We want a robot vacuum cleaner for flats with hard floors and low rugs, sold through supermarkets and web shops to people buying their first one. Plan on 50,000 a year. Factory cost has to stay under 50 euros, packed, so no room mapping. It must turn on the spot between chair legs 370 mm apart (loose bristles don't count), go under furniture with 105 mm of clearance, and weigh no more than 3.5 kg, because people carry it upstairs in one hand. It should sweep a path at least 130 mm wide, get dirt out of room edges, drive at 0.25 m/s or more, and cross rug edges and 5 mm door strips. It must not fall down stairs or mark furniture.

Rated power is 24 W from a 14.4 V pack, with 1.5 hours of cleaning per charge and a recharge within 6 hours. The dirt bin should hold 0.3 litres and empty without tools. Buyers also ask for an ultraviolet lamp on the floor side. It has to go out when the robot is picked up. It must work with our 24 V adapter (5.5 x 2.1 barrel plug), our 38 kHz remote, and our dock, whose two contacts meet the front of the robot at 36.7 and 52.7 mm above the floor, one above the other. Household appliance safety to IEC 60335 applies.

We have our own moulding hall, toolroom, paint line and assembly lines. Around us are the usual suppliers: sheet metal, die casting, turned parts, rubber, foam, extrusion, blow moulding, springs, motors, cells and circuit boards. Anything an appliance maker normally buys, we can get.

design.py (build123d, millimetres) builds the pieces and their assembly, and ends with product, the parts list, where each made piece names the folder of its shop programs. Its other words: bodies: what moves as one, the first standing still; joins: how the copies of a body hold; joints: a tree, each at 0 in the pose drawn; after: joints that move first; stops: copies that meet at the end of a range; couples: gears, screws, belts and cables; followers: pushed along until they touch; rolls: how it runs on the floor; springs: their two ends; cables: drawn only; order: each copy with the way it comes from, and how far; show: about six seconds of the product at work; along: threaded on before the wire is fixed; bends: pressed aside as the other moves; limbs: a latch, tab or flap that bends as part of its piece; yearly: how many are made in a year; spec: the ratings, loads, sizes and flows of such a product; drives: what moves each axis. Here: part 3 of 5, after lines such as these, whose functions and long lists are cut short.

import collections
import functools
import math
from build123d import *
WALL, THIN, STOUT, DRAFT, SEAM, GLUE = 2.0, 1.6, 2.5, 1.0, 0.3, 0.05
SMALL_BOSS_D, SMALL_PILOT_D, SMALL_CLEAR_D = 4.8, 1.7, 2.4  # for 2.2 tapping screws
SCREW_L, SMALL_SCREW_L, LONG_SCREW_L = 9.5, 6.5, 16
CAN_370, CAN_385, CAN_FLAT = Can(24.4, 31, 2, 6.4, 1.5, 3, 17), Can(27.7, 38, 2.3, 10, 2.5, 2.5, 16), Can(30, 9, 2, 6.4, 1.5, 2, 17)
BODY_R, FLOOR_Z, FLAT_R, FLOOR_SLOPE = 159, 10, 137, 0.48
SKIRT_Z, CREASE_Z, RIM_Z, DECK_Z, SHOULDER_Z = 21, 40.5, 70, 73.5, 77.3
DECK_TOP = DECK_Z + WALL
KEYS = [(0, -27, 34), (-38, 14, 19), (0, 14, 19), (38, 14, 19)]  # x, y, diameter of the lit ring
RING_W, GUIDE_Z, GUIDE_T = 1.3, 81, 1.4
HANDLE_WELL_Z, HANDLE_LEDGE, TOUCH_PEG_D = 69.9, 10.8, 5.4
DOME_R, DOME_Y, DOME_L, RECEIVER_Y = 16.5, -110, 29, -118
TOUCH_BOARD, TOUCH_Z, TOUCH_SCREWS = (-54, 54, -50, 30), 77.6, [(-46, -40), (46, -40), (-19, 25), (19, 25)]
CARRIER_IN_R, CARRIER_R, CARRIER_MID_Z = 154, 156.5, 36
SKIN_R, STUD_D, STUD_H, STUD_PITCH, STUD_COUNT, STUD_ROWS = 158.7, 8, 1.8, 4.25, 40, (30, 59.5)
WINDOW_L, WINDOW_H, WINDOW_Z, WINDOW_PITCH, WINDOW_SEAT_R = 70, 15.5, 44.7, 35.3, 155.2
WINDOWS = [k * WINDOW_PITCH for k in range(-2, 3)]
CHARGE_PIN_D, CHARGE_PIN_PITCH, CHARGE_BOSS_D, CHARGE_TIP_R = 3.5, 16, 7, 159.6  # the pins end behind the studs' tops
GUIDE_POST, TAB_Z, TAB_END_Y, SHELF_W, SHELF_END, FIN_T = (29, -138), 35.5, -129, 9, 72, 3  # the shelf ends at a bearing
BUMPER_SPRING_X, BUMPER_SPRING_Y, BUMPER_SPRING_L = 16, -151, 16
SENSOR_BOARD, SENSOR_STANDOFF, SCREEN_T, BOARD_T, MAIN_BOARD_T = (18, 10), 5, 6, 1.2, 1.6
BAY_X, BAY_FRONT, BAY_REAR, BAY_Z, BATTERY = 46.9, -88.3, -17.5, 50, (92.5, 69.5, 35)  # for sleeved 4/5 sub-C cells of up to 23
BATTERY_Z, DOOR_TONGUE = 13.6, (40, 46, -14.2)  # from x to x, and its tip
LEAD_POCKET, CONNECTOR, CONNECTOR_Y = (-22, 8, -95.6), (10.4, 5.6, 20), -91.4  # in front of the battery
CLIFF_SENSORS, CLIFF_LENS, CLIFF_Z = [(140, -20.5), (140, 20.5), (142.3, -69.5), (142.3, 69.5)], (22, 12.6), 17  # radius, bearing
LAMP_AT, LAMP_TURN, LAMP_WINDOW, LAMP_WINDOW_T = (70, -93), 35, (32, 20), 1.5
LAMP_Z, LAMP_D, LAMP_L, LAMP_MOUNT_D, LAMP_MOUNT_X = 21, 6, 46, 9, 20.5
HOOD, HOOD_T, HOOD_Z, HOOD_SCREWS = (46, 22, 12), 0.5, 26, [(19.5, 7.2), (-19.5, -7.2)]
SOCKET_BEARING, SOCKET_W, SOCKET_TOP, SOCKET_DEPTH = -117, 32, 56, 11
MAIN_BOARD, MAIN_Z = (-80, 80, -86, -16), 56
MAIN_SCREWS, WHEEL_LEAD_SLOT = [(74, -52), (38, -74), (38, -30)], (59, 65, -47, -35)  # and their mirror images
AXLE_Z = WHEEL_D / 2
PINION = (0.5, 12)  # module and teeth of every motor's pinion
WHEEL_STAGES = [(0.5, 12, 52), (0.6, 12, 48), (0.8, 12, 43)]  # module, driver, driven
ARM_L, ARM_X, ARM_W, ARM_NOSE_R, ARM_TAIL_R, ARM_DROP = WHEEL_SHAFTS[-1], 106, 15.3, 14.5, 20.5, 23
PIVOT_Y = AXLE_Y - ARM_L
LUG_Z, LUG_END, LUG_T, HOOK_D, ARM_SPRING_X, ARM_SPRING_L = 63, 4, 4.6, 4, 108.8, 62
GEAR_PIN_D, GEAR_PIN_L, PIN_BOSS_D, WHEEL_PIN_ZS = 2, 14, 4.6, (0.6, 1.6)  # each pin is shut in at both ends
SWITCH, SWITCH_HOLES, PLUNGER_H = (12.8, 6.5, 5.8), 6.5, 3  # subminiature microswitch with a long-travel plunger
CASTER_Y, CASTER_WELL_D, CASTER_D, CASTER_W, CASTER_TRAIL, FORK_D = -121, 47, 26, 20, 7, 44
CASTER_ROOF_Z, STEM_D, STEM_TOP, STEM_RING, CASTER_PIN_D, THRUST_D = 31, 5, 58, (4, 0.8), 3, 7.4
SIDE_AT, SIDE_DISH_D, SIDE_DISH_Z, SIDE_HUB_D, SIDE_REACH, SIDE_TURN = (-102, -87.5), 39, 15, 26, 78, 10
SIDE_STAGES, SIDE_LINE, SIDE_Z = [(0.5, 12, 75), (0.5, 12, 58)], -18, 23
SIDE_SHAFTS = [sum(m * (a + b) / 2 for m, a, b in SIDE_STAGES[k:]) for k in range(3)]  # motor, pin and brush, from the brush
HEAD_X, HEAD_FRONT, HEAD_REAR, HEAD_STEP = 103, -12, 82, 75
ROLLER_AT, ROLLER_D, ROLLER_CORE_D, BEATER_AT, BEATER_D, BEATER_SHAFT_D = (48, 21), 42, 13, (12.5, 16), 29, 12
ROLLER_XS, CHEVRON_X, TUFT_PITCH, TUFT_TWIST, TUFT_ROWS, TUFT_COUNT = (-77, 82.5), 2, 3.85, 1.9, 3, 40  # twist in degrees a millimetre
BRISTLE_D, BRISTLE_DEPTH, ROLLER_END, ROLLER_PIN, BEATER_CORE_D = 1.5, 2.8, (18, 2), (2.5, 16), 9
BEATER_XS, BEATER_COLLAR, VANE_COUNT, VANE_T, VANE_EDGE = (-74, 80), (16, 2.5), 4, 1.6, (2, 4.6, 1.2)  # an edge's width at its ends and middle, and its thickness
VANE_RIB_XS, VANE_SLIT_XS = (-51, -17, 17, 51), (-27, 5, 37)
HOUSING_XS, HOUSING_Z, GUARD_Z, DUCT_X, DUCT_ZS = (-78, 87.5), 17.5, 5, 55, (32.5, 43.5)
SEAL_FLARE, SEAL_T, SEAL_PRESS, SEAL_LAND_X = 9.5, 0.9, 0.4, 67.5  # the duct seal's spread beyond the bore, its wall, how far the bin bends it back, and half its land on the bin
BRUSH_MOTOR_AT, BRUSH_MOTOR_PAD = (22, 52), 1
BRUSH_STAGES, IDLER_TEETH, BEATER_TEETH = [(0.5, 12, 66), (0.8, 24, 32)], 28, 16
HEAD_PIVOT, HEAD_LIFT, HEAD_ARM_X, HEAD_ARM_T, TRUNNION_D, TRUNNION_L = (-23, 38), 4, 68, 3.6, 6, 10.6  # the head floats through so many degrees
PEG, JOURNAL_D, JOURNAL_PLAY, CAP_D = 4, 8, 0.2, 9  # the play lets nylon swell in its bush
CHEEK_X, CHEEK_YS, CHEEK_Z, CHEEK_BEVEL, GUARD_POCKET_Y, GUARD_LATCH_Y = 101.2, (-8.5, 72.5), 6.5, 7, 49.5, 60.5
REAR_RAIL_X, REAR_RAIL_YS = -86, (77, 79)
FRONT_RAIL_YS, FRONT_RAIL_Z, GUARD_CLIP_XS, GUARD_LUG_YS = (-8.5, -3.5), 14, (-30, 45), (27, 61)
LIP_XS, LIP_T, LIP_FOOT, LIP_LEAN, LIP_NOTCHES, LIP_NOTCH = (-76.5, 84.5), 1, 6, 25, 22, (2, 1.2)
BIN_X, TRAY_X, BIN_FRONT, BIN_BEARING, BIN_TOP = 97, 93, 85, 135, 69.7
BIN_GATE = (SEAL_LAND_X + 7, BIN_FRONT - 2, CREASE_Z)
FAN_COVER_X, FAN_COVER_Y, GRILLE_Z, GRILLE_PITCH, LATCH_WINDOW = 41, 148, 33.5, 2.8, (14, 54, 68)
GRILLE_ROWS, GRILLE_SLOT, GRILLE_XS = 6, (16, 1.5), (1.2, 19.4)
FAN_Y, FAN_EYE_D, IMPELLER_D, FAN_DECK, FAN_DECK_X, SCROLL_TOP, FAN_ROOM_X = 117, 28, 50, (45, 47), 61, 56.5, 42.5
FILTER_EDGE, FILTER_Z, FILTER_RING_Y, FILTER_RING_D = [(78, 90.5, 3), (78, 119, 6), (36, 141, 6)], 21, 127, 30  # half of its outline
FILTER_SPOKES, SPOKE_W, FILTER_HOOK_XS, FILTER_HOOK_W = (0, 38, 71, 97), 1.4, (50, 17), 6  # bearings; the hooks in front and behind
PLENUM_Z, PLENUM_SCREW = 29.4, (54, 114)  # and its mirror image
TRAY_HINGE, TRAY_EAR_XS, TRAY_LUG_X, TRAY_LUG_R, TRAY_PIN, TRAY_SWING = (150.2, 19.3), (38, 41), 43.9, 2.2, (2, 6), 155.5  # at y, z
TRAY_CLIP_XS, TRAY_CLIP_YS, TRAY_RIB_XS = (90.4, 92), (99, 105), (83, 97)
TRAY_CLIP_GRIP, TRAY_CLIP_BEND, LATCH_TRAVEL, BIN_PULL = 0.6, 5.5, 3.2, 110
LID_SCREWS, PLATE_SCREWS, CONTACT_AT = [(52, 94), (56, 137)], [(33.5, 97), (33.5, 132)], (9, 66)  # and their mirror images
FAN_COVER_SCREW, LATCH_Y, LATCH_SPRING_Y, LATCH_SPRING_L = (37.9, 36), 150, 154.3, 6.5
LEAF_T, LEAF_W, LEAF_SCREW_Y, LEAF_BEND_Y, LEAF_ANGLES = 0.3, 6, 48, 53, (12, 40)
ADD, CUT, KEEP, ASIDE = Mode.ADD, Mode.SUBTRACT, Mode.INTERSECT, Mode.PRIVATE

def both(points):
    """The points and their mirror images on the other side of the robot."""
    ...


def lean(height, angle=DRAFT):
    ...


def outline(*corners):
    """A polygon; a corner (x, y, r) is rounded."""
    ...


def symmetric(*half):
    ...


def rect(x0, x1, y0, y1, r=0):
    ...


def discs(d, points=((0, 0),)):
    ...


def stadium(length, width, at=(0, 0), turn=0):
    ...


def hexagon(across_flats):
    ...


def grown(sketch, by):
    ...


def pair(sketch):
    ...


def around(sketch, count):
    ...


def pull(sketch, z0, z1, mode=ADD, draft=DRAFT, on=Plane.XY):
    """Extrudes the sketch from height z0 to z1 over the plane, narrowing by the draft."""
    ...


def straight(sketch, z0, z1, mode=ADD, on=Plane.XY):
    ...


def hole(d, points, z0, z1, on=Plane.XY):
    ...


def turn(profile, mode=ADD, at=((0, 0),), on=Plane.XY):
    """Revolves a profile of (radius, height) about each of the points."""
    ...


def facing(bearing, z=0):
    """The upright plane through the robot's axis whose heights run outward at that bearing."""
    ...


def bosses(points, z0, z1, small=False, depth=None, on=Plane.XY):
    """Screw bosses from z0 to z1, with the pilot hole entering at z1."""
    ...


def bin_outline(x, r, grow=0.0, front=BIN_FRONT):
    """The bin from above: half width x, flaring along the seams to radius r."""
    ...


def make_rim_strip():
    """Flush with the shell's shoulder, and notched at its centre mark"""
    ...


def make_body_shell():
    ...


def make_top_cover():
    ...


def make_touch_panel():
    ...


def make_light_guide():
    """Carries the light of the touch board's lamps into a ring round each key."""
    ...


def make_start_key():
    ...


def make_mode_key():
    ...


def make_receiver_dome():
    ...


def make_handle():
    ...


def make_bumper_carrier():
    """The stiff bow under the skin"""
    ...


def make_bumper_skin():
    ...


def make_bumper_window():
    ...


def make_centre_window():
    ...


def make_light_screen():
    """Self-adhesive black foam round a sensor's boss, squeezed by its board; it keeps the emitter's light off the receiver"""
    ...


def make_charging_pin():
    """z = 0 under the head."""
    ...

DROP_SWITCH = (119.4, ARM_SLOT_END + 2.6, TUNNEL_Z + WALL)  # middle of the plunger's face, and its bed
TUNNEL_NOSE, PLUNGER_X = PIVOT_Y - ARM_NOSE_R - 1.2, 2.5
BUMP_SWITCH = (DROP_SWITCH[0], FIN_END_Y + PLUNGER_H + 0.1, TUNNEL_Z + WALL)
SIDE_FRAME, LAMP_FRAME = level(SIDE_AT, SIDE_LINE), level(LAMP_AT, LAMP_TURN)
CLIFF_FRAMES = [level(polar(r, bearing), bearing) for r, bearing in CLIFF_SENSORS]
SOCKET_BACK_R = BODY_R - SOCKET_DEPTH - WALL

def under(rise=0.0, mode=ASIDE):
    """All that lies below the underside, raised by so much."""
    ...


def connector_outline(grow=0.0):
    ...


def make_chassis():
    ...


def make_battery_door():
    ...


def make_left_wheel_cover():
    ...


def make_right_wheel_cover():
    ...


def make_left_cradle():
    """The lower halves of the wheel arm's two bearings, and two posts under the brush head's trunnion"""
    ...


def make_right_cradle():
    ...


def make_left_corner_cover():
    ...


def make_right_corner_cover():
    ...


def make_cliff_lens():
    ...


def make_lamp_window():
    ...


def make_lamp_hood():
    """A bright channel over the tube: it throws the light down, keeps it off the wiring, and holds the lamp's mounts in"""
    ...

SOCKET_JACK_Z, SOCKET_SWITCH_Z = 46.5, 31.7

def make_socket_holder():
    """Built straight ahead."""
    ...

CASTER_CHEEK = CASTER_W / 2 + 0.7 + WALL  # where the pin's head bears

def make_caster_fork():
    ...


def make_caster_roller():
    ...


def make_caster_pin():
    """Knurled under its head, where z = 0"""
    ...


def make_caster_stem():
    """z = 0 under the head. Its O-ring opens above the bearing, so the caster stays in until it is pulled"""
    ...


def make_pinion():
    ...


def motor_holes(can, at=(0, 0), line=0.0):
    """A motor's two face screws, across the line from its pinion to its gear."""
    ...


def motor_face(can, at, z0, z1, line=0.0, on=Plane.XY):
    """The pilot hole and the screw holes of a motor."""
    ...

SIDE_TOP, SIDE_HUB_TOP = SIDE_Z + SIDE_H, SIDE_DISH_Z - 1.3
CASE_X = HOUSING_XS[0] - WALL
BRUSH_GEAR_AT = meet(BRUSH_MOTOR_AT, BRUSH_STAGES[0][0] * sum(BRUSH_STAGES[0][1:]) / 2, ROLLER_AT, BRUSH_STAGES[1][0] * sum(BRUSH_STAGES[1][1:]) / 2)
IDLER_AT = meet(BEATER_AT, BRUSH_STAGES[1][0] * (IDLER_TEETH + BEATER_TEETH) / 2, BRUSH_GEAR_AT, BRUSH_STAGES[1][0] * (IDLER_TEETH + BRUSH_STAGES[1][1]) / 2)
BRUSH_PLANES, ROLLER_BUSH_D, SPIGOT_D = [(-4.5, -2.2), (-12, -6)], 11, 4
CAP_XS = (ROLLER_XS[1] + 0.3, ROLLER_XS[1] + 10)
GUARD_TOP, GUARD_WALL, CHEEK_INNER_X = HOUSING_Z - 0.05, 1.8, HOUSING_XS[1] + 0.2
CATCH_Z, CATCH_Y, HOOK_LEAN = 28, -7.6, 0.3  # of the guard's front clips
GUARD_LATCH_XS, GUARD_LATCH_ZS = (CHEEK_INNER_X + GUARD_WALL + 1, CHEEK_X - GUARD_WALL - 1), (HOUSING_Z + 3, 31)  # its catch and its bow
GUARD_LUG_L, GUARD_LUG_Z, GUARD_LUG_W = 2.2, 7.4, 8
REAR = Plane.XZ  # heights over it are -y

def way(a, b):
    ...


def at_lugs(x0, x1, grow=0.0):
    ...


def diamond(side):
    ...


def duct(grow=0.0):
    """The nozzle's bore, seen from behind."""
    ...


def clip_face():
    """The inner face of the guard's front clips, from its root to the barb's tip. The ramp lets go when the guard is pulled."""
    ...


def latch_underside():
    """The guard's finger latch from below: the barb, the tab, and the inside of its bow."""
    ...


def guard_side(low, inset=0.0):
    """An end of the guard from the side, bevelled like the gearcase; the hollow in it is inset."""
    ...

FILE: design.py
def guard_cradles(grow=0.0):
    """The cradles in the guard's two ends, for the seats of the bushes and for the bearing caps: each one's section, and its ends along x."""
    cradle = lambda y, z, half, r: outline((y - half - 0.3, GUARD_TOP + 8), (y - half, z - half, r), (y + half, z - half, r), (y + half + 0.3, GUARD_TOP + 8))
    ends = ((ROLLER_BUSH_D / 2 + 2, 7, CASE_X + 0.3, CASE_X + 0.3 + WALL), (CAP_D / 2 + 0.1, 1.5, CHEEK_INNER_X, CAP_XS[1]))
    return [(cradle(*at, half + grow, r), x0, x1) for half, r, x0, x1 in ends for at in (ROLLER_AT, BEATER_AT)]


def make_brush_guard():
    """It rests on two lugs of the gearcase, hangs by the finger latch in its cheek at the other end, and swings down about the lugs."""
    left, inner, top, wall, (ramp, rear) = CASE_X + 0.3, CHEEK_INNER_X, GUARD_TOP, GUARD_WALL, REAR_RAIL_YS
    across = lambda side_view, plan: straight(side_view, -HEAD_X, HEAD_X, ASIDE, Plane.YZ) & pull(plan, top, GUARD_Z - 1, ASIDE)
    with BuildPart() as guard:
        # The cheek with its return, the thin end beside the gearcase, and the deep-set front rail
        add(across(guard_side(CHEEK_Z), rect(inner, CHEEK_X, -20, HEAD_REAR)))
        pull(rect(inner - 6, inner + 1, FRONT_RAIL_YS[1] - 0.2, FRONT_RAIL_YS[1] + THIN), top, CHEEK_Z + 1)
        add(across(guard_side(GUARD_Z), rect(left, left + WALL, -20, HEAD_REAR)))
        pull(rect(left, inner + 1, *FRONT_RAIL_YS) + [rect(x - 6, x + 6, CATCH_Y - WALL, FRONT_RAIL_YS[1]) for x in GUARD_CLIP_XS], top, FRONT_RAIL_Z)
        # The rear rail: an upright wall, and before it the ramp that carries the lip
        front, low = ramp - lean(top - GUARD_Z, LIP_LEAN), rear - lean(top - GUARD_Z)
        add(across(outline((ramp, GUARD_Z), (low, GUARD_Z), (rear, top), (ramp - 0.2, top)), rect(REAR_RAIL_X, inner + wall, 0, BIN_FRONT)))
        add(across(outline((ramp, GUARD_Z), (low, GUARD_Z), (rear, top), (front, top)), rect(left, inner + wall, 0, BIN_FRONT)))
        groove = rear - wall - front - WALL
        add(across(outline((front + WALL, top), (front + WALL + groove - 1.2, top - 5), (rear - wall - 0.1, top - 5), (rear - wall, top)), rect(left + 3, inner - 1, 0, BIN_FRONT)), mode=CUT)
        # The cheek is hollow before and behind its finger pocket; walls in it stand behind the bearing caps
        y, (catch, bow), pocket_end = GUARD_LATCH_Y, GUARD_LATCH_ZS, latch_underside()[-1][0]
        add(across(guard_side(CHEEK_Z, wall), rect(inner + wall, CHEEK_X - wall, -20, HEAD_REAR) - rect(0, HEAD_X, GUARD_POCKET_Y - wall, pocket_end + wall)), mode=CUT)
        for at, z in (ROLLER_AT, BEATER_AT):
            pull(rect(CAP_XS[1] + 0.1, CAP_XS[1] + 0.1 + THIN, at - 4, min(at + 4, GUARD_POCKET_Y - 0.3)), CHEEK_Z + 1, z + 2, draft=0.6)
        for section, x0, x1 in guard_cradles():
            straight(section, x0 - 0.1, x1 + 0.1, CUT, Plane.YZ)
        straight(at_lugs(CASE_X, left + WALL + 0.1, 0.3), GUARD_Z, GUARD_LUG_Z + 0.1, CUT)
        # Two clips in front, each over its window
        root, _, (tip, z) = clip_face()
        clip = outline(*clip_face(), (tip, z + 0.4), (tip - 1.05, z + 2.4), (tip - 1.95, z + 2.4), (root[0] - 1.6, top), (root[0] - 1.4, FRONT_RAIL_Z))
        for x in GUARD_CLIP_XS:
            pull(rect(x - 3.6, x + 3.6, root[0], CATCH_Y + 1.8), FRONT_RAIL_Z, top, CUT)
            add(straight(clip, x - 3, x + 3, ASIDE, Plane.YZ) & pull(rect(x - 3, x + 3, -20, 0), FRONT_RAIL_Z, CATCH_Z + 4, ASIDE))
        # Finger pocket, and the bowed latch whose tab the finger pushes back
        pull(rect(inner + wall + 0.2, CHEEK_X - wall - 0.2, GUARD_POCKET_Y, pocket_end), CHEEK_Z, top, CUT)
        latch = outline(*latch_underside()[:-1], (y + 5.5, top - 1), (y + 7.3, top - 1), (y + 7.1, bow, 2), (y + 0.3, bow, 2), (y + 0.1, catch + 3), (y - 0.75, catch + 0.6))
        for end in (CHEEK_Z, bow + 1):
            add(straight(latch, inner, HEAD_X, ASIDE, Plane.YZ) & pull(rect(*GUARD_LATCH_XS, y - 5, y + 10), top, end, ASIDE))
    return guard.part


def lip_corners():
    """The lip laid flat, from the foot of its ramp: its notched edge reaches the floor."""
    (x0, x1), (w, h), slope = LIP_XS, LIP_NOTCH, math.radians(LIP_LEAN)
    edge = round(((LIP_T + GLUE) * math.sin(slope) + 0.1 - GUARD_Z) / math.cos(slope), 1)
    middles = [x0 + (x1 - x0) * (k + 1) / (LIP_NOTCHES + 1) for k in range(LIP_NOTCHES)]
    notches = [corner for x in middles for corner in ((x - w / 2 - 0.4, edge), (x - w / 2, edge + h), (x + w / 2, edge + h), (x + w / 2 + 0.4, edge))]
    return [(x1, LIP_FOOT), (x0, LIP_FOOT), (x0, edge, 2), *notches, (x1, edge, 2)]


def make_pickup_lip():
    """It trails behind the roller, so that the floor only presses it up."""
    with BuildPart() as lip:
        straight(outline(*lip_corners()), 0, LIP_T)
    return lip.part


CORE_ZS, CORE_BORE = (ROLLER_XS[0], ROLLER_XS[1] - ROLLER_END[1]), PEG + 0.15


def core_section(d):
    return discs(d) - diamond(CORE_BORE)


def bristle_frames():
    """Where the roller's tufts are rooted, in rows that wind as chevrons; z runs along a tuft."""
    offsets = [(k - (TUFT_COUNT - 1) / 2) * TUFT_PITCH for k in range(TUFT_COUNT)]
    return [Rot(0, 0, 360 * row / TUFT_ROWS + abs(x) * TUFT_TWIST) * Plane((ROLLER_CORE_D / 2 - BRISTLE_DEPTH, 0, CHEVRON_X + x), z_dir=(1, 0, 0)).location
            for row in range(TUFT_ROWS) for x in offsets]


def make_roller_core():
    """One length of tube, along z, whose square bore takes the drive peg. The tufting machine drills and fills it."""
    with BuildPart() as drill:
        turn([(0, -BRISTLE_D * 0.3), (BRISTLE_D / 2, 0), (BRISTLE_D / 2, BRISTLE_DEPTH + 1), (0, BRISTLE_DEPTH + 1)])
    with BuildPart() as core:
        straight(core_section(ROLLER_CORE_D), *CORE_ZS)
        add(copies(drill.part, bristle_frames()), mode=CUT)
    return core.part


def make_beater_core():
    with BuildPart() as core:
        straight(core_section(BEATER_CORE_D), *CORE_ZS)
    return core.part


def make_roller_end():
    """Plugs either core and holds its pin; the flange keeps hair from the bearing."""
    with BuildPart() as end:
        straight(discs(ROLLER_END[0]), CORE_ZS[1], ROLLER_XS[1])
        straight(diamond(CORE_BORE + 0.08), CORE_ZS[1] - 3, CORE_ZS[1])
        pull(diamond(CORE_BORE + 0.08), CORE_ZS[1] - 3, CORE_ZS[1] - 7.5, draft=2)
        hole(ROLLER_PIN[0] - 0.04, [(0, 0)], ROLLER_XS[1] - ROLLER_PIN[1] / 2, ROLLER_XS[1])
    return end.part


def make_roller_tuft():
    with BuildPart() as tuft:
        straight(discs(BRISTLE_D + 0.08), 0, (ROLLER_D - ROLLER_CORE_D) / 2 + BRISTLE_DEPTH - 0.1)
    return tuft.part


def make_beater_sleeve():
    """A slim rubber shaft along z, with four vanes that end at a collared disc. It is stretched over its core."""
    (x0, x1), (collar_d, collar_l), (narrow, wide, t) = BEATER_XS, BEATER_COLLAR, VANE_EDGE
    r, bore, tip, half = BEATER_SHAFT_D / 2, BEATER_CORE_D / 2 - 0.1, BEATER_D / 2 - 0.2, VANE_T / 2
    with BuildSketch() as edge:
        with BuildLine():
            for side in (1, -1):
                ThreePointArc((side * narrow / 2, x0), (side * wide / 2, (x0 + x1) / 2), (side * narrow / 2, x1 - 1))
            for x in (x0, x1 - 1):
                Line((-narrow / 2, x), (narrow / 2, x))
        make_face()
        add([rect(-wide, -half, x - 0.6, x + 0.6) for x in VANE_SLIT_XS], mode=CUT)
    with BuildPart() as vane:
        straight(outline((r - 1, -half - 0.2), (tip, -half + 0.1), (tip, half - 0.1), (r - 1, half + 0.2)), x0, x1 - 1)
        straight(edge.sketch, tip - t, tip, on=Plane.YZ)
        for x in VANE_RIB_XS:
            straight(outline((tip - 7, 0), (tip, 0), (tip, wide / 2 + 0.3), (tip - 4, wide / 2 + 0.1)), x - 0.6, x + 0.6)
    disc, collar = x1 - VANE_T, x1 - VANE_T - collar_l
    with BuildPart() as sleeve:
        turn([(bore, x0), (r, x0), (r, collar), (collar_d / 2, collar, 0.5), (collar_d / 2, disc), (BEATER_D / 2, disc, 0.5), (BEATER_D / 2, x1, 0.5), (bore, x1)])
        with PolarLocations(0, VANE_COUNT):
            add(vane.part)
    return sleeve.part


def make_bearing_cap():
    with BuildPart() as cap:
        pull(rect(-CAP_D / 2, CAP_D / 2, -CAP_D / 2, CAP_D / 2, 2), *CAP_XS[::-1], draft=0.5)
        hole(ROLLER_PIN[0] + 0.12, [(0, 0)], CAP_XS[0], CAP_XS[1] - 1.5)
    return cap.part


# Bin

BIN_WALL, LID_Z, LID_CUP_Z = 2.4, BIN_TOP - WALL, BIN_TOP - 2 - THIN
DECK_MID_Z = sum(FAN_DECK) / 2
SCROLL_AT, SCROLL_R = (-2.5, FAN_Y + 0.5), 29.3
FILTER_FRAME_T, FILTER_RIM_H, FILTER_T = 2, 4, 2
FILTER_TOP, PLENUM_TOP = FILTER_Z + FILTER_FRAME_T + FILTER_T, PLENUM_Z + THIN
OUTLET_FILTER, OUTLET_AT = (52, SCROLL_TOP - FAN_DECK[1] + 2, 4), (-9.2, FAN_COVER_Y - 0.3)
LATCH_LEDGE_Z, RIVET_Z = LATCH_WINDOW[1] + LATCH_TRAVEL, BIN_TOP - 1.2
TRAY_LEDGE_X, TRAY_LEDGE_Z, TRAY_CLIP_ROOT_Z = TRAY_CLIP_XS[1] - TRAY_CLIP_GRIP, SKIRT_Z + WALL, 13.8  # the edge that the tray's clips hook over


def fan_cover_notch(mode=ASIDE):
    return straight(symmetric((FAN_COVER_X + 0.3, FAN_COVER_Y), (FAN_COVER_X + 0.6, BODY_R + 5)), FLOOR_Z - 1, RIM_Z, mode)


def bin_inlet(grow=0.0):
    """A window in the lower half of the front wall: dirt lies below its sill."""
    return pull(duct(0.5 + grow), 1 - BIN_FRONT, -BIN_FRONT - BIN_WALL - 0.4, ASIDE, 0.6, REAR)


def seal_land():
    """The duct seal's land, seen from the side: flat round the inlet, then a ramp that follows the lip's upper edge as the head rises"""
    pivot, knee = Vector(*HEAD_PIVOT), Vector(BIN_FRONT, DUCT_ZS[1] + SEAL_FLARE)
    crest = pivot + (knee - pivot).rotate(Axis.Z, HEAD_LIFT + 1)
    return outline((BIN_FRONT, SKIRT_Z), (BIN_FRONT + 1, SKIRT_Z), (BIN_FRONT + 1, crest.Y), (crest.X, crest.Y), (knee.X, knee.Y))


def both_ways(sketch, low, high, mode=ADD, middle=DECK_MID_Z):
    """A wall drafted up and down from that height; a room (CUT) widens away from it."""
    for z in (low, high):
        pull(sketch, middle, z, mode, -DRAFT if mode == CUT else DRAFT)


def spokes():
    bearings = {side * bearing for bearing in FILTER_SPOKES for side in (1, -1)}
    return Sketch() + [rect(-SPOKE_W / 2, SPOKE_W / 2, -90, -FILTER_RING_D / 2).rotate(Axis.Z, bearing).moved(Pos(0, FILTER_RING_Y)) for bearing in sorted(bearings)]


def clip_slots(grow=0.0):
    """The slots that the tray's clips snap through, each with a lead-in."""
    x0, x1, (y0, y1) = TRAY_CLIP_XS[0] - 1.4 - grow, TRAY_LEDGE_X + grow, TRAY_CLIP_YS
    section = outline((x0 - 0.1, SKIRT_Z - 0.5), (x1 + 1, SKIRT_Z - 0.5), (x1 + 0.05, SKIRT_Z + 1), (x1 + 0.05, TRAY_LEDGE_Z), (x0, TRAY_LEDGE_Z))
    return straight(pair(section), -y0 + 0.6 + grow, -y1 - 0.6 - grow, ASIDE, REAR)


def make_bin_body():
    plan, (y, z), r, deck = bin_outline(BIN_X, BODY_R), TRAY_HINGE, TRAY_LUG_R, FAN_DECK[1]
    inside = grown(plan, -BIN_WALL) - symmetric((TRAY_LUG_X + 1, FAN_COVER_Y - BIN_WALL), (TRAY_LUG_X + 1, y - 2), (BIN_X, y - 2), (BIN_X, BODY_R))
    partitions = pair(rect(FAN_ROOM_X, FAN_ROOM_X + WALL + 0.2, BIN_FRONT, BODY_R)) & grown(plan, -1)
    with BuildPart() as body:
        both_ways(plan, SKIRT_Z, LID_Z, middle=CREASE_Z)
        both_ways(inside, SKIRT_Z, LID_Z, CUT)
        # Land of the duct seal, and the stub of the gate beside it
        straight(seal_land(), -SEAL_LAND_X, SEAL_LAND_X, on=Plane.YZ)
        straight(rect(BIN_GATE[0] - 3, BIN_GATE[0] + 3, BIN_GATE[1], BIN_FRONT + 1), CREASE_Z, CREASE_Z - WALL)
        # Deck of the fan, with two partitions that part it from the dirt's side pockets; the filter's hood is screwed under its eye
        straight(rect(-FAN_DECK_X, FAN_DECK_X, BIN_FRONT, BODY_R) & grown(plan, -1), *FAN_DECK)
        pull(partitions, DECK_MID_Z, LID_Z)
        hole(FAN_EYE_D, [(0, FAN_Y)], *FAN_DECK)
        hole(SMALL_CLEAR_D, both([PLENUM_SCREW]), *FAN_DECK)
        pull(rect(-FAN_COVER_X - 1, FAN_COVER_X + 1, FAN_COVER_Y - BIN_WALL - 2, FAN_COVER_Y + 2), LID_Z, deck, CUT, 3)  # exhaust
        # A well in each front corner, whose floor takes a clip of the tray and closes the step over the bin's rail
        well = rect(TRAY_CLIP_XS[0] - 2.2, BODY_R, BIN_FRONT, TRAY_CLIP_YS[1] + 1.4)
        pull(pair(grown(well, WALL)) & grown(plan, -1), DECK_MID_Z, SKIRT_Z)
        pull(pair(well) & grown(plan, -BIN_WALL - 0.1), DECK_MID_Z, TRAY_LEDGE_Z, CUT)
        add(clip_slots(), mode=CUT)
        # A lug of the tray's hinge on either side of the fan cover
        lug = straight(discs(2 * r, [TRAY_HINGE]) + rect(y - r, y + r, z, SKIRT_Z), -BIN_X, BIN_X, ASIDE, Plane.YZ)
        add(lug & pull(pair(rect(FAN_COVER_X, TRAY_LUG_X, y - 5, y + 5)), SKIRT_Z, z - r - 1, ASIDE, 0.6))
        hole(TRAY_PIN[0] - 0.03, [TRAY_HINGE], -BIN_X, BIN_X, Plane.YZ)
        # Scroll, the pegs before the outlet filter, and bosses
        x = SCROLL_AT[0] - SCROLL_R
        outlet = outline((x + 0.2, SCROLL_AT[1] + 2), (0, FAN_Y), (16, 138), (16, BODY_R), (x - 4, BODY_R))
        room = discs(2 * SCROLL_R, [SCROLL_AT]) + outlet
        pull((discs(2 * SCROLL_R + 3.6, [SCROLL_AT]) + grown(outlet, 1.8) - room) & rect(-BIN_X, BIN_X, BIN_FRONT + 1, FAN_COVER_Y + 1), deck, SCROLL_TOP)
        pull(discs(2.6, [(OUTLET_AT[0] + side * 20, OUTLET_AT[1] - OUTLET_FILTER[2] - 1.4) for side in (1, -1)]), deck, deck + 7)
        bosses(both(PLATE_SCREWS), deck, SCROLL_TOP, small=True, depth=7)
        bosses(both(LID_SCREWS), deck, LID_CUP_Z, small=True, depth=7)
        # Inlet, way of the fan's leads, seat of the fan cover, and holes for its screws, which a driver reaches through the inlet
        add(bin_inlet(), mode=CUT)
        straight(rect(-3, 3, BIN_FRONT - 1, BIN_FRONT + 4), LID_Z - 3, LID_Z, CUT)
        fan_cover_notch(CUT)
        hole(SMALL_CLEAR_D, both([FAN_COVER_SCREW]), -FAN_COVER_Y, BIN_WALL + 1 - FAN_COVER_Y, REAR)
    return body.part


def tray_outline():
    """Notched at the rear for the fan cover and the hinge's lugs, and ending short of its pins."""
    x, y = TRAY_LUG_X + 0.4, TRAY_HINGE[0] - 1.2
    return bin_outline(TRAY_X + 0.4, BODY_R - 0.7, -0.4) - symmetric((x, FAN_COVER_Y - 0.3), (x, y), (BIN_X, y), (BIN_X, BODY_R + 5))


def clip_groove():
    """The groove in the outer face of a tray's clip, as (x, z). Its sloping roof lets go when the tray's front edge is pulled."""
    x, z = TRAY_LEDGE_X, TRAY_LEDGE_Z
    return [(x + 1, SKIRT_Z), (x, SKIRT_Z), (x, z), (x + 1, z + 1)]

def make_bin_tray():
    """The bin's floor. It turns on two pins beside the fan cover, and a clip at each end holds it shut."""
    plan, (y, z), r = tray_outline(), TRAY_HINGE, TRAY_LUG_R
    (x0, x1), (y0, y1), barb = TRAY_CLIP_XS, TRAY_CLIP_YS, TRAY_LEDGE_Z + TRAY_CLIP_GRIP
    room = bin_outline(TRAY_X + 0.4, BODY_R - 4, -2.2) & rect(-BODY_R, BODY_R, 0, FAN_COVER_Y - 2.1)
    with BuildPart() as tray:
        pull(plan, z, FLOOR_Z)
        straight(plan, z, SKIRT_Z)
        add(pull(room, SKIRT_Z, FLOOR_Z, ASIDE) - under(BIN_WALL), mode=CUT)
        straight((discs(2 * BODY_R - 4.8) - discs(2 * BODY_R - 7.8)) & pair(rect(60, 100, 110, BODY_R)), SKIRT_Z, SKIRT_Z + 2.5)  # locating lips
        # Each clip stands between two cross ribs, in a gap of the wall that parts off the tray's wing
        ribs = [rect(*TRAY_RIB_XS, at - 0.7, at + 0.7) for at in (y0 - 2.2, y1 + 2.2)]
        walls = rect(x0, x1, y1 + 2.2, BODY_R) + rect(x0, TRAY_X - 0.5, y0 - 7, y0 - 2.2) + ribs
        pull(pair(walls) & grown(plan, -1), FLOOR_Z + 1, SKIRT_Z - 0.3)
        clip = outline((x0 - 0.1, FLOOR_Z + 1), (x1 + 0.2, FLOOR_Z + 1), (x1, barb + 0.3), (x1 - 0.8, barb + 2), (x0 + 0.1, barb + 2)) - outline(*clip_groove())
        add(straight(pair(clip), -BODY_R, 0, ASIDE, REAR) & pull(rect(-BIN_X, BIN_X, y0, y1), FLOOR_Z, barb + 3, ASIDE, 0.6))
        under(0, CUT)
        # Ears of the hinge
        ear = discs(2 * r, [TRAY_HINGE]) + outline((y - 6, z - r - 0.3), (y, z - r), (y, SKIRT_Z), (FAN_COVER_Y - 1, SKIRT_Z), (FAN_COVER_Y - 1, z))
        for side in (1, -1):
            straight(ear, *[side * x for x in TRAY_EAR_XS], on=Plane.YZ)
        hole(TRAY_PIN[0] + 0.2, [TRAY_HINGE], -TRAY_EAR_XS[1], TRAY_EAR_XS[1], Plane.YZ)
    return tray.part


def filter_hook_places():
    """Each hook of the filter's frame stands on its edge, with y outward."""
    (_, front, _), _, (_, rear, _) = FILTER_EDGE
    return [Pos(side * x, y) * Rot(0, 0, angle) for x, y, angle in zip(FILTER_HOOK_XS, (front, rear), (180, 0)) for side in (1, -1)]


def filter_hook_face():
    """The inner face of such a hook, as (y, z), from its tail to the barb's tip. The ramp lets go when the frame is pulled."""
    return [(0.45, FILTER_Z - FILTER_RIM_H), (0.1, PLENUM_TOP - 0.05), (-0.5, PLENUM_TOP + 0.55)]


def make_filter_frame():
    """It carries the felt close over the tray, and hangs on the hood by four hooks."""
    rim, ring_at, half, top = symmetric(*FILTER_EDGE), [(0, FILTER_RING_Y)], FILTER_HOOK_W / 2, FILTER_Z + FILTER_FRAME_T
    (_, tail), _, (tip, z) = filter_hook_face()
    with BuildPart() as hook:
        section = outline(*filter_hook_face(), (tip, z + 0.4), (0.4, z + 2.2), (1.2, z + 2.2), (1.8, top), (1.8, FILTER_Z), (1.7, tail))
        for end in (tail, z + 3):
            add(straight(section, -half, half, ASIDE, Plane.YZ) & pull(rect(-half, half, -5, 5), FILTER_Z, end, ASIDE))
    with BuildPart() as frame:
        web = spokes() + (discs(FILTER_RING_D + SPOKE_W, ring_at) - discs(FILTER_RING_D - SPOKE_W, ring_at))
        straight((rim - grown(rim, -3.6)) + (web & grown(rim, -1)), FILTER_Z, top)
        pull(grown(rim, -2), FILTER_Z, tail)
        pull(grown(rim, -3.6), FILTER_Z, tail, CUT, -DRAFT)
        for place in filter_hook_places():
            straight(place * rect(-half - 3, half + 3, -1, 1.8, 0.8), FILTER_Z, top)
            straight(place * rect(-half - 0.3, half + 0.3, -1.6, 0.4), FILTER_Z, top, CUT)
            add(place * hook.part)
    return frame.part


def make_filter_hood():
    """Its roof is the floor for the coarse dirt; under it, the air that has passed the felt runs to the neck and the fan"""
    rim, eye, r, deck = symmetric(*FILTER_EDGE), [(0, FAN_Y)], FAN_EYE_D / 2, FAN_DECK[0]
    with BuildPart() as hood:
        straight(rim, PLENUM_Z, PLENUM_TOP)
        # The seat presses into the felt, and ribs keep the felt off the roof
        pull(grown(rim, -1.7), PLENUM_Z, FILTER_TOP - 0.4)
        pull(grown(rim, -3.1), PLENUM_Z, FILTER_TOP - 0.4, CUT, -DRAFT)
        pull((spokes() & grown(rim, -2.4)) - discs(FAN_EYE_D + 22, eye), PLENUM_Z, FILTER_TOP + GLUE)
        turn([(0, PLENUM_TOP), (r + THIN + 0.2, PLENUM_TOP), (r + THIN, deck), (0, deck)], at=eye)
        pull(discs(FAN_EYE_D, eye), deck, PLENUM_Z, CUT, 0.6)
        bosses(both([PLENUM_SCREW]), PLENUM_TOP, deck, small=True, depth=6.5)
        pull(discs(2.4, both([PLENUM_SCREW])), PLENUM_Z, deck - 8, CUT)
    return hood.part


def make_filter():
    with BuildPart() as felt:
        straight(symmetric(*FILTER_EDGE), 0, FILTER_T)
    return felt.part


def make_outlet_filter():
    """Open-cell foam, cut oversize, that fills the scroll's outlet from wall to wall"""
    w, h, t = OUTLET_FILTER
    with BuildPart() as foam:
        straight(rect(-w / 2, w / 2, -h / 2, h / 2, 1), 0, t)
    return foam.part


def make_motor_plate():
    """Roof of the scroll; its upstand guides the latch"""
    x, top = FAN_ROOM_X - 0.5, SCROLL_TOP + THIN
    with BuildPart() as plate:
        straight(symmetric((x, BIN_FRONT + BIN_WALL + 0.2, 3), (x, 138, 3), (37, 141), (37, FAN_COVER_Y - 0.5), (12, FAN_COVER_Y - 0.5), (12, LATCH_Y - 0.1)), SCROLL_TOP, top)
        pull(rect(-12, 12, LATCH_Y - 1.9, LATCH_Y - 0.1), top, LID_Z - 2, draft=0.5)
        motor_face(CAN_FLAT, (0, FAN_Y), SCROLL_TOP, top)
        hole(SMALL_CLEAR_D, both(PLATE_SCREWS), SCROLL_TOP, top)
    return plate.part


IMPELLER_DISH_Z = SCROLL_TOP - 2.2


def make_impeller():
    """Nine backward-curved blades under a disc that is dished round the motor's screws"""
    r, top, dish, low, t = IMPELLER_D / 2, SCROLL_TOP - 0.7, IMPELLER_DISH_Z, FAN_DECK[1] + 0.8, 1.3
    with BuildSketch() as blade:
        SlotArc(Edge.make_three_point_arc((13.5, 0), (18.2, 5.8), (19.5, 13.8)), t)
    with BuildPart() as impeller:
        turn([(0, top), (3, top), (3.2, dish), (11, dish), (12.5, top), (r, top), (r, top - t), (13, top - t), (11.5, dish - t), (3.4, dish - t), (2.4, low + 1), (0, low + 1)])
        pull(around(blade.sketch, 9), top - t + 0.2, low)
        hole(CAN_FLAT.shaft - 0.04, [(0, 0)], low, top)
    return impeller.part


def make_fan_cover():
    x, z0, z1 = FAN_COVER_X, SKIRT_Z + 1, LID_Z - 0.2
    face_r = BODY_R - 0.3
    drum = lambda r: straight(discs(2 * r), 0, RIM_Z, ASIDE)
    w, sill, head = LATCH_WINDOW
    with BuildPart() as cover:
        pull(rect(-x, x, z0, z1, 0.5), -FAN_COVER_Y, -BODY_R, on=REAR, draft=0.6)
        add(drum(face_r), mode=KEEP)
        add(pull(rect(THIN - x, x - THIN, z0 + THIN, z1 + 3), -FAN_COVER_Y, -BODY_R, ASIDE, 0.6, REAR) & drum(face_r - WALL), mode=CUT)
        # Guides of the latch, seat of its spring, ribs behind the outlet filter and screw bosses
        seat = LATCH_LEDGE_Z - LATCH_SPRING_L
        ribs = [pull(pair(rect(w, w + THIN, sill - 3, z1 - 0.3)), -BODY_R, -LATCH_Y - WALL, ASIDE, 0.6, REAR),
                pull(pair(rect(w + 3.1, w + 3.1 + THIN, sill - 3, z1 - 0.3)), -BODY_R, -FAN_COVER_Y - 1, ASIDE, 0.6, REAR),
                pull(rect(-3.7, 3.7, seat - 1.4, sill - 0.5) - rect(-2.2, 2.2, seat, sill), -BODY_R, -LATCH_Y - WALL, ASIDE, 0.6, REAR),
                *[pull(rect(a - 0.8, a + 0.8, FAN_DECK[1] - 2, top), -BODY_R, -FAN_COVER_Y, ASIDE, 0.6, REAR) for a, top in ((-18.3, sill - 2.5), (0, seat - 0.2))],
                pull(discs(SMALL_BOSS_D + 0.4, both([FAN_COVER_SCREW])), -BODY_R, -FAN_COVER_Y, ASIDE, on=REAR)]
        add([rib & drum(face_r - 1) for rib in ribs])
        hole(SMALL_PILOT_D, both([FAN_COVER_SCREW]), -FAN_COVER_Y, -FAN_COVER_Y - 4.8, REAR)
        # Centre mark, grille of four columns and six rows, and the latch's window
        add(straight(rect(-0.6, 0.6, z0 - 1, GRILLE_Z - 2), -BODY_R - 1, -FAN_COVER_Y, ASIDE, REAR) - drum(face_r - 0.5), mode=CUT)
        slots = Sketch() + [rect(0, GRILLE_SLOT[0], 0, GRILLE_SLOT[1]).moved(Pos(a, GRILLE_Z + k * GRILLE_PITCH)) for a in GRILLE_XS for k in range(GRILLE_ROWS)]
        add(straight(pair(slots) + rect(-w + 0.2, w - 0.2, sill, head + 1), -BODY_R - 1, -FAN_COVER_Y, ASIDE, REAR) - drum(face_r - WALL - 0.01), mode=CUT)
    return cover.part


def make_bin_latch():
    w, y1 = LATCH_WINDOW[0], LATCH_Y + 1.8
    hook = outline((LATCH_Y, LID_Z - 1), (BODY_R - 3.1, LID_Z - 0.9), (BODY_R - 3.1, RIM_Z + 2.5), (BODY_R - 4, RIM_Z + 2.55), (LATCH_Y, BIN_TOP - 0.4))
    with BuildPart() as latch:
        straight(rect(-w - 3, w + 3, LATCH_WINDOW[1] + 0.5, LID_Z, 1), -LATCH_Y, -y1, on=REAR)
        add(pull(rect(0.6 - w, w - 0.6, LATCH_LEDGE_Z - 0.05, LATCH_LEDGE_Z + WALL), -y1, -BODY_R, ASIDE, 0.6, REAR) & straight(discs(2 * BODY_R - 1), 0, RIM_Z, ASIDE))
        add(straight(hook, -8, 8, ASIDE, Plane.YZ) & pull(pair(rect(3, 5.6, LID_Z - 5, DECK_Z + 5)), -LATCH_Y, -BODY_R, ASIDE, 0.6, REAR))
    return latch.part


def make_bin_lid():
    """Its tongue runs under the chassis's roof and carries the fan's contacts"""
    x, y = CONTACT_AT
    with BuildPart() as lid:
        straight(bin_outline(BIN_X, BODY_R - 0.6, -0.5) + rect(-70, 70, y - 8, BIN_FRONT + 5, 4), LID_Z, BIN_TOP)
        straight(rect(-x - 7, x + 7, y - 8, y + 8), RIVET_Z - THIN, LID_Z)
        straight(rect(-x - 5, x + 5, y - 9, y + 6), RIVET_Z, BIN_TOP, CUT)
        hole(2.45, both([CONTACT_AT]), RIVET_Z - THIN, RIVET_Z)
        straight(discs(8, both(LID_SCREWS)), LID_CUP_Z, LID_Z)
        hole(5, both(LID_SCREWS), LID_CUP_Z + THIN, BIN_TOP)
        hole(SMALL_CLEAR_D, both(LID_SCREWS), LID_CUP_Z, BIN_TOP)
        straight(pair(rect(2.7, 5.9, LATCH_Y - 0.3, BODY_R - 2.8)), LID_Z, BIN_TOP, CUT)
    return lid.part


def make_contact_rivet():
    """z = 0 under the head"""
    with BuildPart() as rivet:
        turn([(0, -4.5), (1, -4.5), (1.25, -4.1), (1.25, 0), (2.5, 0), (2.5, 0.4), (1.6, 1), (0, 1)])
    return rivet.part


LEAF_R, LEAF_FOOT, LEAF_RUN, LEAF_TIP = 1, 10, 12.6, 2.5


def make_bin_contact():
    """A leaf spring along +y; the origin is under its screw"""
    down, up = LEAF_ANGLES
    with BuildPart() as leaf:
        with BuildSketch(Plane.YZ.offset(-LEAF_W / 2)):
            with BuildLine():
                foot = Line((LEAF_BEND_Y - LEAF_SCREW_Y - LEAF_FOOT, LEAF_T / 2), (LEAF_BEND_Y - LEAF_SCREW_Y, LEAF_T / 2))
                knee = JernArc(foot @ 1, foot % 1, LEAF_R + LEAF_T / 2, -down)
                run = Line(knee @ 1, knee @ 1 + (knee % 1) * LEAF_RUN)
                heel = JernArc(run @ 1, run % 1, LEAF_R + LEAF_T / 2, up)
                Line(heel @ 1, heel @ 1 + (heel % 1) * LEAF_TIP)
            trace(line_width=LEAF_T)
        extrude(amount=LEAF_W)
        hole(SMALL_CLEAR_D, [(0, 0)], 0, LEAF_T)
    return leaf.part


# Boards, bare

ENCODER_D, ENCODER_TABS, ENCODER_GAP = 23, 18.4, 1.2


def board(sketch, holes, d, thickness=BOARD_T):
    with BuildPart() as bare:
        straight(sketch, 0, thickness)
        hole(d, holes, 0, thickness)
    return bare.part


def make_main_board():
    return board(rect(*MAIN_BOARD, 3) - pair(rect(*WHEEL_LEAD_SLOT, 1.5)), both(MAIN_SCREWS), SMALL_CLEAR_D, MAIN_BOARD_T)


def make_touch_board():
    return board(rect(*TOUCH_BOARD, 6) - discs(TOUCH_PEG_D + 0.6), TOUCH_SCREWS, SMALL_CLEAR_D)


def make_sensor_board():
    return board(rect(-SENSOR_BOARD[0] / 2, SENSOR_BOARD[0] / 2, -SENSOR_BOARD[1] / 2, SENSOR_BOARD[1] / 2, 2), [(0, 0)], SMALL_CLEAR_D)


def make_encoder_board():
    return board(discs(ENCODER_D) - discs(4), both([(ENCODER_TABS / 2, 0)]), 1.8)



CONNECTOR_FLANGE = 1.2


def screw(d, length, head_d, head_h, point):
    """A pan head screw with a cross recess."""
    with BuildPart() as pan:
        turn([(0, -length), (d / 2 - (point * 0.5 if point > 0.5 else point), -length), (d / 2, point - length), (d / 2, 0), (head_d / 2, 0), (head_d / 2, head_h * 0.55), (head_d * 0.32, head_h), (0, head_h)])
        straight(stadium(head_d * 0.55, d * 0.2) + stadium(head_d * 0.55, d * 0.2, turn=90), head_h * 0.45, head_h, CUT)
    return pan.part


def make_screw():
    return screw(2.9, SCREW_L, 5.5, 2.4, 2.3)


def make_small_screw():
    return screw(2.2, SMALL_SCREW_L, 4.2, 1.83, 1.76)


def make_long_screw():
    return screw(2.2, LONG_SCREW_L, 4.2, 1.83, 1.76)


def motor_screw(can, length):
    head_d, head_h = {2: (4, 1.6), 2.5: (5, 2.1), 3: (5.6, 2.4)}[can.thread]
    return screw(can.thread, length, head_d, head_h, can.thread * 0.12)


def make_wheel_screw():
    return screw(3, 8, 5.6, 2.4, 0.36)


def ring(bore, d, z0, z1):
    with BuildPart() as tube:
        turn([(bore / 2, z0), (d / 2, z0), (d / 2, z1), (bore / 2, z1)])
    return tube.part


def dowel(d, length):
    with BuildPart() as pin:
        turn([(0, 0), (d * 0.4, 0), (d / 2, d / 10), (d / 2, length - d / 10), (d * 0.4, length), (0, length)])
    return pin.part


def make_stem_ring():
    bore, cord = STEM_RING
    with BuildPart() as o_ring:
        Torus((bore + cord) / 2, cord / 2)
    return o_ring.part


def motor_can(sizes, tabs=True):
    """A can motor's fixed part: face at z = 0, tapped twice, shaft toward +z."""
    r, length, bore, boss = sizes.d / 2, sizes.length, sizes.shaft / 2 + 0.03, sizes.boss_d / 2
    with BuildPart() as can:
        turn([(bore, sizes.boss_h), (boss, sizes.boss_h), (boss, 0), (r, 0, 0.6), (r, -length, 0.6), (bore, -length), (bore, 2 - length), (r - 3.5, 2 - length), (r - 3.5, -3.2), (bore, -3.2)])
        hole(sizes.thread, motor_holes(sizes), -3.2, 0)
        if tabs:
            straight(pair(rect(ENCODER_TABS / 2 - 0.2, ENCODER_TABS / 2 + 0.2, -0.8, 0.8)), -length - 3, -length)
    return can.part


def motor_rotor(sizes, shaft, tail=0.0):
    r, drum, length = sizes.shaft / 2, sizes.d / 2 - 3.9, sizes.length
    back = max(length / 5, 2.5) - length
    with BuildPart() as rotor:
        turn([(0, shaft), (r - 0.2, shaft), (r, shaft - 0.2), (r, -3.3), (drum, -3.3), (drum, back), (3, back), (3, 2.1 - length), (r, 2.1 - length), (r, -length - tail), (0, -length - tail)])
    return rotor.part


def make_microswitch():
    """The plunger's face is y = 0, and the plunger points to -y."""
    w, d, h = SWITCH
    with BuildPart() as switch:
        straight(rect(-w / 2, w / 2, 0, d), -h / 2, h / 2)
        hole(2, both([(SWITCH_HOLES / 2, d - 1.6)]), -h / 2, h / 2)
        straight(rect(-PLUNGER_X - 0.85, 0.85 - PLUNGER_X, 0, PLUNGER_H + 0.8), -1.5, 1.5, CUT)
        straight(Sketch() + [rect(x - 0.45, x + 0.45, d, d + 3) for x in (-5.08, 0, 5.08)], -0.2, 0.2)
    return switch.part


def make_plunger():
    with BuildPart() as plunger:
        straight(symmetric((0.8, -PLUNGER_H, 0.5), (0.8, 0.8)).moved(Pos(-PLUNGER_X, 0)), -1.45, 1.45)
    return plunger.part


def make_battery():
    """Twelve 4/5 sub-C cells, four by three, in a sleeve."""
    w, d, h = BATTERY
    with BuildPart() as pack:
        straight(rect(-w / 2, w / 2, -d / 2, d / 2, 11.5), 0, h)
        fillet(pack.edges().filter_by(Axis.Z, reverse=True), 1)
    return pack.part


def make_battery_connector():
    """A panel socket with the pack's plug in it; z = 0 under its flange"""
    w, d, h = CONNECTOR
    with BuildPart() as connector:
        straight(rect(-w / 2 - 1.3, w / 2 + 1.3, -d / 2, d / 2), 0, CONNECTOR_FLANGE)
        straight(connector_outline(), -h, 0)
        straight(pair(outline((w / 2 - 0.1, -WALL - 0.05), (w / 2 + 0.6, -WALL - 0.05), (w / 2 - 0.1, -8))), -1.5, 1.5, on=Plane.XZ)  # spring catches
    return connector.part


def make_lamp():
    with BuildPart() as lamp:
        turn([(0, -LAMP_L / 2), (LAMP_D / 2, -LAMP_L / 2, 1), (LAMP_D / 2, LAMP_L / 2, 1), (0, LAMP_L / 2)])
    return lamp.part


def make_rocker_switch():
    with BuildPart() as switch:
        straight(rect(-10.5, 10.5, -7.5, 7.5, 1), 0, 2)
        straight(rect(-9.5, 9.5, -6.35, 6.35), -11, 0)
        straight(pair(rect(3.1, 3.9, -2.4, 2.4)), -17.1, -11)
        straight(pair(outline((9.4, -WALL - 0.05), (10, -WALL - 0.05), (9.4, -8))), -2, 2, on=Plane.XZ)  # spring catches
        straight(outline((-8.3, 2), (8.3, 2), (8.3, 5.09), (-8.3, 2.12)), -5, 5, on=Plane.XZ)
    return switch.part


def make_charging_jack():
    with BuildPart() as jack:
        turn([(0, -13), (3.25, -13), (3.25, -8), (4, -8), (4, 0), (5, 0), (5, 2), (2.85, 2), (2.85, -7), (1, -7), (1, 0.5), (0, 1)])
    return jack.part


def make_jack_nut():
    with BuildPart() as nut:
        straight(hexagon(10) - discs(8), 0, 2)
    return nut.part


def make_key_pad():
    with BuildPart() as pad:
        straight(discs(10), 0, GUIDE_Z + 0.2 - TOUCH_Z - BOARD_T)
    return pad.part


def make_receiver():
    with BuildPart() as receiver:
        straight(rect(-5, 5, -5, 5, 1), 0, 1.5)
        turn([(0, 1.5), (3.5, 1.5), (3.5, 10, 3.3), (0, 10)])
    return receiver.part



ARM_SPRING, BUMPER_SPRING, LATCH_SPRING = (0.7, 6.4, ARM_SPRING_L), (0.4, 5.6, BUMPER_SPRING_L), (0.3, 4, LATCH_SPRING_L - 0.05)


def coil(wire, outer, length):
    return ring(outer - 2 * wire, outer, 0, length)


def make_arm_spring():
    return coil(*ARM_SPRING)


def make_bumper_spring():
    return coil(*BUMPER_SPRING)


def make_latch_spring():
    return coil(*LATCH_SPRING)


def make_battery_pad():
    with BuildPart() as pad:
        straight(rect(-15, 15, -10, 10, 3), 0, 2)
    return pad.part


# Where the pieces stand


def meshed(count, phase, mate, direction=0.0):
    """The angle at which a gear of mate teeth, lying in that direction, meshes with one of count teeth."""
    return direction + 180 + 180 / mate - (phase - direction) * count / mate


def spun(angle):
    return Rot(0, 0, angle)


def copies(piece, places):
    return [place * piece for place in places]


HERE, FLIP, ALONG_X, ALONG_Y = Location(), Rot(180, 0, 0), Plane.YZ.location, Rot(-90, 0, 0)
ARMS = [Plane((side * ARM_X, PIVOT_Y, AXLE_Z), x_dir=(0, 1, 0), z_dir=(side, 0, 0)).location for side in (1, -1)]
AXLES = [arm * Pos(ARM_L, 0) for arm in ARMS]
FIRST_PHASE = meshed(PINION[1], 0, WHEEL_STAGES[0][2])
SECOND_PHASE = meshed(WHEEL_STAGES[1][1], FIRST_PHASE, WHEEL_STAGES[1][2])
FINAL_PHASE = meshed(WHEEL_STAGES[2][1], SECOND_PHASE, WHEEL_STAGES[2][2])
ENCODER_Z = -CAN_370.length - ENCODER_GAP

SIDE = SIDE_FRAME.location
SIDE_BRUSH = SIDE * spun(SIDE_TURN - SIDE_LINE)
SIDE_GEAR_PHASE = meshed(SIDE_STAGES[1][2], SIDE_TURN - SIDE_LINE, SIDE_STAGES[1][1])
SIDE_PINION_PHASE = meshed(SIDE_STAGES[0][2], SIDE_GEAR_PHASE, PINION[1])
SIDE_MOTOR = SIDE * Pos(SIDE_SHAFTS[0], 0, SIDE_TOP + THIN) * FLIP

BRUSH_LINE = way(BRUSH_MOTOR_AT, BRUSH_GEAR_AT)
BRUSH_MOTOR = ALONG_X * Pos(*BRUSH_MOTOR_AT, CASE_X + BRUSH_MOTOR_PAD) * spun(BRUSH_LINE) * FLIP
ROLLER_PHASE = -88  # the point of a chevron is down
BRUSH_GEAR_PHASE = meshed(BRUSH_STAGES[1][2], ROLLER_PHASE, BRUSH_STAGES[1][1], way(ROLLER_AT, BRUSH_GEAR_AT))
BRUSH_PINION_PHASE = meshed(BRUSH_STAGES[0][2], BRUSH_GEAR_PHASE, PINION[1], way(BRUSH_GEAR_AT, BRUSH_MOTOR_AT))
IDLER_PHASE = meshed(BRUSH_STAGES[1][1], BRUSH_GEAR_PHASE, IDLER_TEETH, way(BRUSH_GEAR_AT, IDLER_AT))
ROLLER = ALONG_X * Pos(*ROLLER_AT) * spun(ROLLER_PHASE)
BEATER = ALONG_X * Pos(*BEATER_AT) * spun(meshed(IDLER_TEETH, IDLER_PHASE, BEATER_TEETH, way(IDLER_AT, BEATER_AT)))
BRISTLES = [ROLLER * frame for frame in bristle_frames()]

FAN_MOTOR = Pos(0, FAN_Y, SCROLL_TOP + THIN) * FLIP
CASTER = Pos(0, CASTER_Y)
CASTER_AXLE = CASTER * Pos(0, CASTER_TRAIL, CASTER_D / 2) * ALONG_X
LAMP = LAMP_FRAME.location * Pos(0, 0, LAMP_Z) * ALONG_X
SOCKET = facing(SOCKET_BEARING).location * Pos(0, 0, SOCKET_BACK_R + WALL)
CLIFFS = [on.location * Pos(0, 0, CLIFF_Z - GLUE) for on in CLIFF_FRAMES]
SENSORS = [*[facing(bearing, WINDOW_Z).location * Pos(0, 0, WINDOW_SEAT_R - SENSOR_STANDOFF - BOARD_T) * spun(180 * (bearing > 0)) for bearing in WINDOWS],
           *[lens * Pos(0, 0, SENSOR_STANDOFF + BOARD_T) * spun(180 * (bearing < 0)) * FLIP for lens, (_, bearing) in zip(CLIFFS, CLIFF_SENSORS)]]
ENCODERS = [arm * Pos(0, 0, ENCODER_Z) * spun(angle) * FLIP for arm, angle in zip(ARMS, (180, 0))]
SWITCHES = [Pos(side * x, y, z + SWITCH[2] / 2) * Rot(0, 90 - 90 * side * inward, 0) for (x, y, z), inward in ((DROP_SWITCH, 1), (BUMP_SWITCH, -1)) for side in (1, -1)]
CHARGE_PINS = [facing(0, WINDOW_Z + side * CHARGE_PIN_PITCH / 2).location * Pos(0, 0, SKIN_R) for side in (1, -1)]
BATTERY_AT = (0, (BAY_FRONT + BAY_REAR) / 2, BATTERY_Z)
MAIN_TOP, TOUCH_TOP, POST_TOP, LATCH_SEAT_Z = MAIN_Z + MAIN_BOARD_T, TOUCH_Z + BOARD_T, TAB_Z + WALL + 0.2, LATCH_LEDGE_Z - LATCH_SPRING_L


if __name__ == "__main__":
    tapping, small, long, face_screw = make_screw(), make_small_screw(), make_long_screw(), motor_screw(CAN_370, 4)
    pinion, gear_pin, can = make_pinion(), dowel(GEAR_PIN_D, GEAR_PIN_L), motor_can(CAN_370)
    assembly = Compound(children=[
        HERE * make_chassis(),  # Chassis-1
        HERE * make_body_shell(),  # Body shell-1
        HERE * make_rim_strip(),  # Rim strip-1
        HERE * make_top_cover(),  # Top cover-1
        HERE * make_touch_panel(),  # Touch panel-1
        HERE * make_light_guide(),  # Light guide-1
        Pos(*KEYS[0][:2], GUIDE_Z + GUIDE_T + GLUE) * make_start_key(),  # Start key-1
        *copies(make_mode_key(), [Pos(x, y, GUIDE_Z + GUIDE_T + GLUE) for x, y, _ in KEYS[1:]]),  # Mode key
        *copies(make_key_pad(), [Pos(x, y, TOUCH_TOP) for x, y, _ in KEYS]),  # Key pad
        HERE * make_handle(),  # Handle-1
        HERE * make_receiver_dome(),  # Receiver dome-1
        Pos(0, RECEIVER_Y, DECK_TOP + GLUE) * make_receiver(),  # Infrared receiver-1
        Pos(0, 0, TOUCH_Z) * make_touch_board(),  # Touch board-1
        Pos(0, 0, MAIN_Z) * make_main_board(),  # Main board-1
        *copies(make_sensor_board(), SENSORS),  # Sensor board
        *copies(make_light_screen(), [at * Pos(0, 0, BOARD_T + SENSOR_STANDOFF - GLUE - SCREEN_T) for at in SENSORS]),  # Light screen
        HERE * make_bumper_carrier(),  # Bumper carrier-1
        HERE * make_bumper_skin(),  # Bumper skin-1
        *copies(make_bumper_window(), [spun(bearing) for bearing in WINDOWS if bearing]),  # Bumper window
        HERE * make_centre_window(),  # Centre window-1
        *copies(make_charging_pin(), CHARGE_PINS),  # Charging pin
        *copies(make_bumper_spring(), [Pos(*p) * ALONG_Y for p in both([(BUMPER_SPRING_X, BUMPER_SPRING_Y, CARRIER_MID_Z)])]),  # Bumper spring
        *copies(ring(3.2, 7, 0, 0.5), [Pos(*p, POST_TOP) for p in both([GUIDE_POST])]),  # Bumper washer
        *copies(make_microswitch(), SWITCHES),  # Microswitch
        *copies(make_plunger(), SWITCHES),  # Switch plunger
        *copies(make_cliff_lens(), CLIFFS),  # Cliff lens
        LAMP_FRAME.location * Pos(0, 0, FLOOR_Z + THIN - GLUE - LAMP_WINDOW_T) * make_lamp_window(),  # Lamp window-1
        LAMP * make_lamp(),  # Ultraviolet lamp-1
        *copies(ring(LAMP_D - 0.2, LAMP_MOUNT_D, -2, 2), [LAMP * Pos(0, 0, side * LAMP_MOUNT_X) for side in (1, -1)]),  # Lamp mount
        LAMP_FRAME.location * Pos(0, 0, HOOD_Z) * make_lamp_hood(),  # Lamp hood-1
        spun(SOCKET_BEARING) * make_socket_holder(),  # Socket holder-1
        SOCKET * Pos(0, SOCKET_JACK_Z) * make_charging_jack(),  # Charging jack-1
        SOCKET * Pos(0, SOCKET_JACK_Z, -WALL - 2) * make_jack_nut(),  # Jack nut-1
        SOCKET * Pos(0, SOCKET_SWITCH_Z) * make_rocker_switch(),  # Power switch-1
        Pos(*BATTERY_AT) * make_battery(),  # Battery-1
        Pos(*BATTERY_AT) * Pos(0, 0, BATTERY[2]) * make_battery_pad(),  # Battery pad-1
        Pos(0, CONNECTOR_Y, BAY_Z + WALL) * make_battery_connector(),  # Battery connector-1
        HERE * make_battery_door(),  # Battery door-1
        HERE * make_left_wheel_cover(),  # Left wheel cover-1
        HERE * make_right_wheel_cover(),  # Right wheel cover-1
        HERE * make_left_cradle(),  # Left cradle-1
        HERE * make_right_cradle(),  # Right cradle-1
        HERE * make_left_corner_cover(),  # Left corner cover-1
        HERE * make_right_corner_cover(),  # Right corner cover-1
        CASTER * make_caster_fork(),  # Caster fork-1
        CASTER * Pos(0, 0, CASTER_D + 1) * make_caster_stem(),  # Caster stem-1
        CASTER * Pos(0, 0, STEM_TOP + STEM_RING[1] / 2) * make_stem_ring(),  # Stem ring-1
        CASTER_AXLE * make_caster_roller(),  # Caster roller-1
        CASTER_AXLE * Pos(0, 0, CASTER_CHEEK) * make_caster_pin(),  # Caster pin-1
